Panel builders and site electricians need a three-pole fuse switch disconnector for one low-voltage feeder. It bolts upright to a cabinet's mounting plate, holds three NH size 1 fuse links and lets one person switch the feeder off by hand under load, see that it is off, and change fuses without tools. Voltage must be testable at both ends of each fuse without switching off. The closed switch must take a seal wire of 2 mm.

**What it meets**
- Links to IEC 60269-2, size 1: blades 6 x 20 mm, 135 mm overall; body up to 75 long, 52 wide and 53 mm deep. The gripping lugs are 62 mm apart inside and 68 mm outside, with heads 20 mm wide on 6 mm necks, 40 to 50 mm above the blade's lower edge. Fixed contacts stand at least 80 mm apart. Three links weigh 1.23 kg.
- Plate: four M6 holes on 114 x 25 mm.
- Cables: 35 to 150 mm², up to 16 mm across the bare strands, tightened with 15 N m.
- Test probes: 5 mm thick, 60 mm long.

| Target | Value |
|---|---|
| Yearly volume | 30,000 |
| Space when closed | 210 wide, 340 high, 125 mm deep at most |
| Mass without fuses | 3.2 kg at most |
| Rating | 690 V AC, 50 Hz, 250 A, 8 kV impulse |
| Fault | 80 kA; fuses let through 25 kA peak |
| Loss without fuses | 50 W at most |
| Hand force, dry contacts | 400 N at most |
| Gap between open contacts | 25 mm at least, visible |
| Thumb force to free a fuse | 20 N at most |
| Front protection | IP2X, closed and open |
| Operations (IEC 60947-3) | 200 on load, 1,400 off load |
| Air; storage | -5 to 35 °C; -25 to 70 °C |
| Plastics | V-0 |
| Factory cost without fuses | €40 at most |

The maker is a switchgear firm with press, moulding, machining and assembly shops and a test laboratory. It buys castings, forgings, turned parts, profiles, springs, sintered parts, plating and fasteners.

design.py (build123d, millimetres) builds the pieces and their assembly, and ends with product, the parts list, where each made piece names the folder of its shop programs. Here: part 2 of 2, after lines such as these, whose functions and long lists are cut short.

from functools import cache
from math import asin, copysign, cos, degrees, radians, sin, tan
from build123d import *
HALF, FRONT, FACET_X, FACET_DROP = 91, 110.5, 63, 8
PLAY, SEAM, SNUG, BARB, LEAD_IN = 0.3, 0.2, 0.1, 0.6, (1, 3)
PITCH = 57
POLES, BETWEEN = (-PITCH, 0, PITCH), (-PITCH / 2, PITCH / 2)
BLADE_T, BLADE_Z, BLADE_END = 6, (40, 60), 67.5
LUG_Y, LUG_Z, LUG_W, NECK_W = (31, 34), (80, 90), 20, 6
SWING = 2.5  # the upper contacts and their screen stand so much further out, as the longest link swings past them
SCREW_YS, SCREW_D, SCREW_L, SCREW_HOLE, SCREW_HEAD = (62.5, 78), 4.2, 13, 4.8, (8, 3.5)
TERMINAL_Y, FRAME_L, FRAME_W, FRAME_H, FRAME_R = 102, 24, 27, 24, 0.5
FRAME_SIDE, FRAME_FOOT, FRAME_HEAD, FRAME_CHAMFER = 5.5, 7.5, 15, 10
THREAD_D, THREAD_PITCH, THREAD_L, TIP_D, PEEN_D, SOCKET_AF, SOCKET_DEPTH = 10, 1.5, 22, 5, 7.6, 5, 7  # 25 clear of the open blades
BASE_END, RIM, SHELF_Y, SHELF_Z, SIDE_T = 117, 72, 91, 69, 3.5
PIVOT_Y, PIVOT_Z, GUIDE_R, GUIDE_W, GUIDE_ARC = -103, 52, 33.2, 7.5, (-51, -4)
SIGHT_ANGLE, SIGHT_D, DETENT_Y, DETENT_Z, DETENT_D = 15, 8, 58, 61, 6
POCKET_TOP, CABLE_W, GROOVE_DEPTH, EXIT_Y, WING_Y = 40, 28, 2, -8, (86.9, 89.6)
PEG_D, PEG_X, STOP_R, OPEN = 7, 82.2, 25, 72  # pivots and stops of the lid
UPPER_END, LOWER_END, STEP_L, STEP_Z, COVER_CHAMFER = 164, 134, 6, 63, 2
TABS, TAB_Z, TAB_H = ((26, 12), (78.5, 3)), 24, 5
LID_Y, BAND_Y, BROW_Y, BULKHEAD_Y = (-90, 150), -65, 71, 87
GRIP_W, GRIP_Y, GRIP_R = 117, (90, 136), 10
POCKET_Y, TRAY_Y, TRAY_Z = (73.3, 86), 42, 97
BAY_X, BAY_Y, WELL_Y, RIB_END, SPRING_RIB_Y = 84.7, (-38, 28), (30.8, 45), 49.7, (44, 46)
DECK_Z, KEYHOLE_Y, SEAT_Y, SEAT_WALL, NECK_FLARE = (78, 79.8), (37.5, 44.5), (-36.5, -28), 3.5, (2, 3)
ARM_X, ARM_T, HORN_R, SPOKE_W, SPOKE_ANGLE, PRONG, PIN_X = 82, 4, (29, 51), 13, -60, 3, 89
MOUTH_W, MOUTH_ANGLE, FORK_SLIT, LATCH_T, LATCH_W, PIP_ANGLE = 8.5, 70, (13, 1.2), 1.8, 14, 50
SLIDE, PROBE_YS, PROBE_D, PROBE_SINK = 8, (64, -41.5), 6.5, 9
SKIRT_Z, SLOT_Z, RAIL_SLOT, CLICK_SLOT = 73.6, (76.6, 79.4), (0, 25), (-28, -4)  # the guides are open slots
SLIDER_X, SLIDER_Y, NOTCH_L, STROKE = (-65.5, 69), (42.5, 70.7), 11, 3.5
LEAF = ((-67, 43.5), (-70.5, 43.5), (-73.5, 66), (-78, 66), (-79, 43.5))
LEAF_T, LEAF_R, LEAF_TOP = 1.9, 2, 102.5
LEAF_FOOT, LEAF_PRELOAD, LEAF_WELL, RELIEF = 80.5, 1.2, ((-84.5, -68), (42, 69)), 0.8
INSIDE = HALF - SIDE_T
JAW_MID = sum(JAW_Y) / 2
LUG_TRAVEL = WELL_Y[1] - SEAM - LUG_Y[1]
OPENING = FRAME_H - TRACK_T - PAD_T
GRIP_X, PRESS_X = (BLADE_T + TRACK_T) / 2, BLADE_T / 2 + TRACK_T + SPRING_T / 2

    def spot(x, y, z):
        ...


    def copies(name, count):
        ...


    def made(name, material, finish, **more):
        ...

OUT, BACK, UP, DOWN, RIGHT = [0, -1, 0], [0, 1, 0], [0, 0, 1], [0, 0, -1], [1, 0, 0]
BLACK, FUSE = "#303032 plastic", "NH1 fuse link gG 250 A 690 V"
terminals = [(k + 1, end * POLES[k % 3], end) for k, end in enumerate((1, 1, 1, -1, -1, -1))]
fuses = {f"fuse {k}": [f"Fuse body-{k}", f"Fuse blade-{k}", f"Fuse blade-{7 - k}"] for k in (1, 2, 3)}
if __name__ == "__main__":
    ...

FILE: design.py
    pivot, lift, turns = spot(0, PIVOT_Y, PIVOT_Z), radians(SPOKE_ANGLE + OPEN), 360 * OPENING / THREAD_PITCH
    sides, apex = (("left", -1), ("right", 1)), (LEAF[2][0] + LEAF[3][0]) / 2
    product = {
        "name": "NH1 fuse switch disconnector, 3-pole, 250 A",
        "yearly": 30000,
        "pieces": {
            **made("Base", "PA6-GF30 V0", BLACK),
            **made("Upper cover", "PA6-GF30 V0", BLACK),
            **made("Lower cover", "PA6-GF30 V0", BLACK),
            **made("Upper shroud", "PA6-GF30 V0", BLACK),
            **made("Lower shroud", "PA6-GF30 V0", BLACK),
            **made("Lid", "PA6-GF30 V0", BLACK),
            **made("Window", "PC V0", "clear"),
            **made("Release slider", "PA6 V0", "#e0123c plastic"),
            **made("Contact", "copper ETP", "silver"),
            **made("Jaw spring", "spring steel", "zinc steel"),
            **made("Arc plate", "steel DC01", "zinc steel"),
            **made("Terminal frame", "aluminium 6061-T6", "tin",
                   threads=[{"male": False, "d": THREAD_D, "pitch": THREAD_PITCH, "from": [0, 0, FRAME_H], "to": [0, 0, FRAME_H + FRAME_HEAD]}]),
            **made("Pressure pad", "steel C45", "zinc steel"),
            **made("Terminal screw", "case-hardening steel 16MnCr5", "zinc steel", set=True,
                   threads=[{"male": True, "d": THREAD_D, "pitch": THREAD_PITCH, "from": [0, 0, 0], "to": [0, 0, THREAD_L]}]),
            "Track screw": {"bought": f"TAPPING {SCREW_D}x{SCREW_L}"},
            "Fuse body": {"bought": FUSE, "material": "steatite", "finish": "white ceramic", "grams": 260},
            "Fuse blade": {"bought": FUSE, "material": "copper", "finish": "silver", "grams": 75},
        },
        "bodies": {
            "base": ["Base-1"],
            "lid": ["Lid-1"],
            **fuses,
            "window": ["Window-1"],
            "slider": ["Release slider-1"],
            **{f"screw {k}": [f"Terminal screw-{k}"] for k, x, end in terminals},
            **{f"pad {k}": [f"Pressure pad-{k}"] for k, x, end in terminals},
        },
        "joins": [
            *[[f"{end} {piece}-1", "Base-1", "snap"] for end in ("Upper", "Lower") for piece in ("cover", "shroud")],
            *[[plate, "Upper shroud-1", "press"] for plate in copies("Arc plate", 9)],
            ["Window-1", "Lid-1", "snap"],
            ["Lid-1", "Base-1", "snap"],  # the forks click onto the pivots and still turn there
        ],
        "joints": [
            # The pips hold an empty lid, the jaws' friction a loaded one; fully open, it unclips
            {"name": "lid", "type": "hinge", "on": "base", "moves": "lid", "at": pivot, "axis": RIGHT, "range": [0, OPEN],
             "holds_by": ["Lid-1", "Base-1"]},
            {"name": "window", "type": "slide", "on": "lid", "moves": "window", "at": spot(0, 0, SLOT_Z[0]), "axis": DOWN,
             "range": [0, SLIDE], "holds_by": ["Window-1", "Lid-1"]},
            {"name": "release", "type": "slide", "on": "lid", "moves": "slider", "at": spot(0, sum(SLIDER_Y) / 2, TRAY_Z),
             "axis": [-1, 0, 0], "range": [0, STROKE]},
            # With the lid open and the release pressed, a fuse slides up to where its lugs come out of the decks
            *[{"name": fuse, "type": "slide", "on": "lid", "moves": fuse, "at": spot(x, 0, LUG_Z[0]), "axis": UP, "range": [0, LUG_TRAVEL],
               "after": {"lid": OPEN, "release": STROKE}, "holds_by": ["Release slider-1", link[1]]} for (fuse, link), x in zip(fuses.items(), POLES)],
            *[{"name": f"pad {k}", "type": "slide", "on": "base", "moves": f"pad {k}", "at": spot(x, end * TERMINAL_Y, POCKET_TOP),
               "axis": BACK, "range": [0, OPENING]} for k, x, end in terminals],
            *[{"name": f"screw {k}", "type": "hinge", "on": f"pad {k}", "moves": f"screw {k}", "at": spot(x, end * TERMINAL_Y, POCKET_TOP),
               "axis": BACK, "range": [0, turns]} for k, x, end in terminals],
        ],
        "stops": [
            *[{"joint": "lid", "at": at, "between": ["Lid-1", "Base-1"]} for at in (0, OPEN)],
            {"joint": "lid", "at": OPEN, "between": ["Lid-1", "Lower cover-1"]},
            *[{"joint": "window", "at": at, "between": ["Window-1", "Lid-1"]} for at in (0, SLIDE)],
            *[{"joint": "release", "at": at, "between": ["Release slider-1", "Lid-1"]} for at in (0, STROKE)],
            *[{"joint": fuse, "at": at, "between": [link[1], "Lid-1"]} for fuse, link in fuses.items() for at in (0, LUG_TRAVEL)],
            *[{"joint": f"pad {k}", "at": at, "between": [f"Pressure pad-{k}", f"{piece}-{k}"]}
              for k, x, end in terminals for at, piece in ((0, "Terminal frame"), (OPENING, "Contact"))],
        ],
        "limbs": [
            {"name": "return spring", "of": "Release slider-1", "at": spot(apex, LEAF[2][1], (LEAF_FOOT + LEAF_TOP) / 2), "axis": OUT,
             "range": [0, 14], "box": [[-BAY_X, TRAY_Y, DECK_Z[1]], [apex, BROW_Y, FRONT]]},
            *[{"name": f"{name} detent", "of": "Window-1", "at": spot(side * (HALF - 1), CLICK_SLOT[0] + SNUG, (SKIRT_Z + SLOT_Z[0]) / 2), "axis": RIGHT,
               "range": [0, 3], "box": [[side * HALF - 4, CLICK_SLOT[0] + SNUG, RIM], [side * HALF + 4, CLICK_SLOT[1] - 1, SLOT_Z[1] - 1]]}
              for name, side in sides],
            *[{"name": f"{name} latch", "of": "Lid-1", "at": spot(side * (INSIDE - 1), DETENT_Y, RIM - 0.1), "axis": [0, 0, side],
               "range": [0, 4], "box": [[side * BAY_X - 4, DETENT_Y - LATCH_W, PIVOT_Z], [side * BAY_X + 4, DETENT_Y + LATCH_W, RIM - 0.1]]}
              for name, side in sides],
        ],
        "followers": [
            {"joint": "return spring", "between": ["return spring", "Lid-1"], "toward": -1},
            *[{"joint": f"{name} detent", "between": [f"{name} detent", "Lid-1"], "toward": -1} for name, side in sides],
            *[{"joint": f"{name} latch", "between": [f"{name} latch", "Base-1"], "toward": -1} for name, side in sides],
        ],
        "couples": [{"follows": f"pad {k}", "drive": f"screw {k}", "ratio": THREAD_PITCH / 360,
                     "between": [f"Terminal frame-{k}", f"Terminal screw-{k}"]} for k, x, end in terminals],
        "order": [
            {"put": ["Base-1"]},
            *[step for k, x, end in terminals for step in (
                {"group": f"terminal {k}", "steps": [
                    {"put": [f"Terminal frame-{k}"]},
                    {"put": [f"Pressure pad-{k}"], "from": [0, 0, end], "travel": 30},
                    {"put": [f"Terminal screw-{k}"], "from": OUT, "travel": 20}]},
                {"group": f"contact {k}", "steps": [
                    {"put": [f"Contact-{k}"]},
                    {"put": [f"Jaw spring-{k}"], "from": [0, 0, -end], "travel": 25},
                    {"put": [f"@terminal {k}"], "from": [0, 0, end], "travel": 30}]},
                {"put": [f"@contact {k}"], "from": OUT, "travel": 70})],
            {"put": copies("Track screw", 12), "from": OUT, "travel": 75},
            {"group": "arc chute", "steps": [{"put": ["Upper shroud-1"]}, {"put": copies("Arc plate", 9), "from": UP, "travel": 50}]},
            {"put": ["@arc chute"], "from": OUT, "travel": 75},
            {"put": ["Lower shroud-1"], "from": OUT, "travel": 75},
            {"put": ["Upper cover-1"], "from": UP, "travel": 35},
            {"put": ["Lower cover-1"], "from": DOWN, "travel": 35},
            *[{"group": fuse, "steps": [{"put": link}]} for fuse, link in fuses.items()],
            {"group": "lid", "steps": [
                {"put": ["Lid-1"]},
                # The user hangs the fuses in last, and their lugs cam the slider's noses aside
                *[{"put": [f"@{fuse}"], "path": [[0, 0, 7.5], [0, 60, 0]]} for fuse in fuses],
                {"put": ["Release slider-1"], "from": OUT, "travel": 40},
                {"put": ["Window-1"], "from": OUT, "travel": 45}]},
            {"put": ["@lid"], "turn": {"at": pivot, "axis": RIGHT, "angle": OPEN},
             "path": [[0, -(STOP_R + PEG_D) * sin(lift), (STOP_R + PEG_D) * cos(lift)], [0, -60, 0]]},
        ],
        "show": [
            {"move": {"window": SLIDE}, "seconds": 0.6}, {"move": {"window": 0}, "seconds": 0.6},
            {"move": {"lid": OPEN}, "seconds": 1.8},
            {"move": {"release": STROKE}, "seconds": 0.7}, {"move": {"release": 0}, "seconds": 0.7},
            {"move": {"lid": 0}, "seconds": 1.6},
        ],
        "stands": False,
        "mounted": ["Base-1"],
        "spec": {
            "size": [2 * HALF, FRONT, UPPER_END + LOWER_END + 2 * TAB_H], "grams": 4000,  # with 1230 g of fuses
            # The fault current is that with fuses, the loss that without them, the temperatures those of storage
            "volts": 690, "amps": 250, "hz": 50, "ka": 80, "bil_kv": 8, "watts_lost": 42, "ip": 20, "celsius": [-25, 70],
            "mates": [["Contact-2", "NH1 base", spot(0, 0, BLADE_Z[0]), UP], ["Fuse body-2", "NH1 fuse"], ["Base-1", f"holes {2 * PITCH}"]],
            "loads": [*[{"on": "Lid-1", "newtons": 250, "way": way, "at": spot(0, GRIP_Y[1] + 7, FRONT)} for way in (BACK, OUT)],
                      {"joint": "lid", "newtons": 150},
                      {"on": "Contact-2", "newtons": 175, "way": OUT, "at": spot(GRIP_X, JAW_MID + SWING, sum(BLADE_Z) / 2)},
                      {"joint": "screw 2", "newton_metres": 15}],
            "swap": {"pull": OUT, "grip": "Lid-1", "release": "release", "live": True, "tools": False},
        },
    }
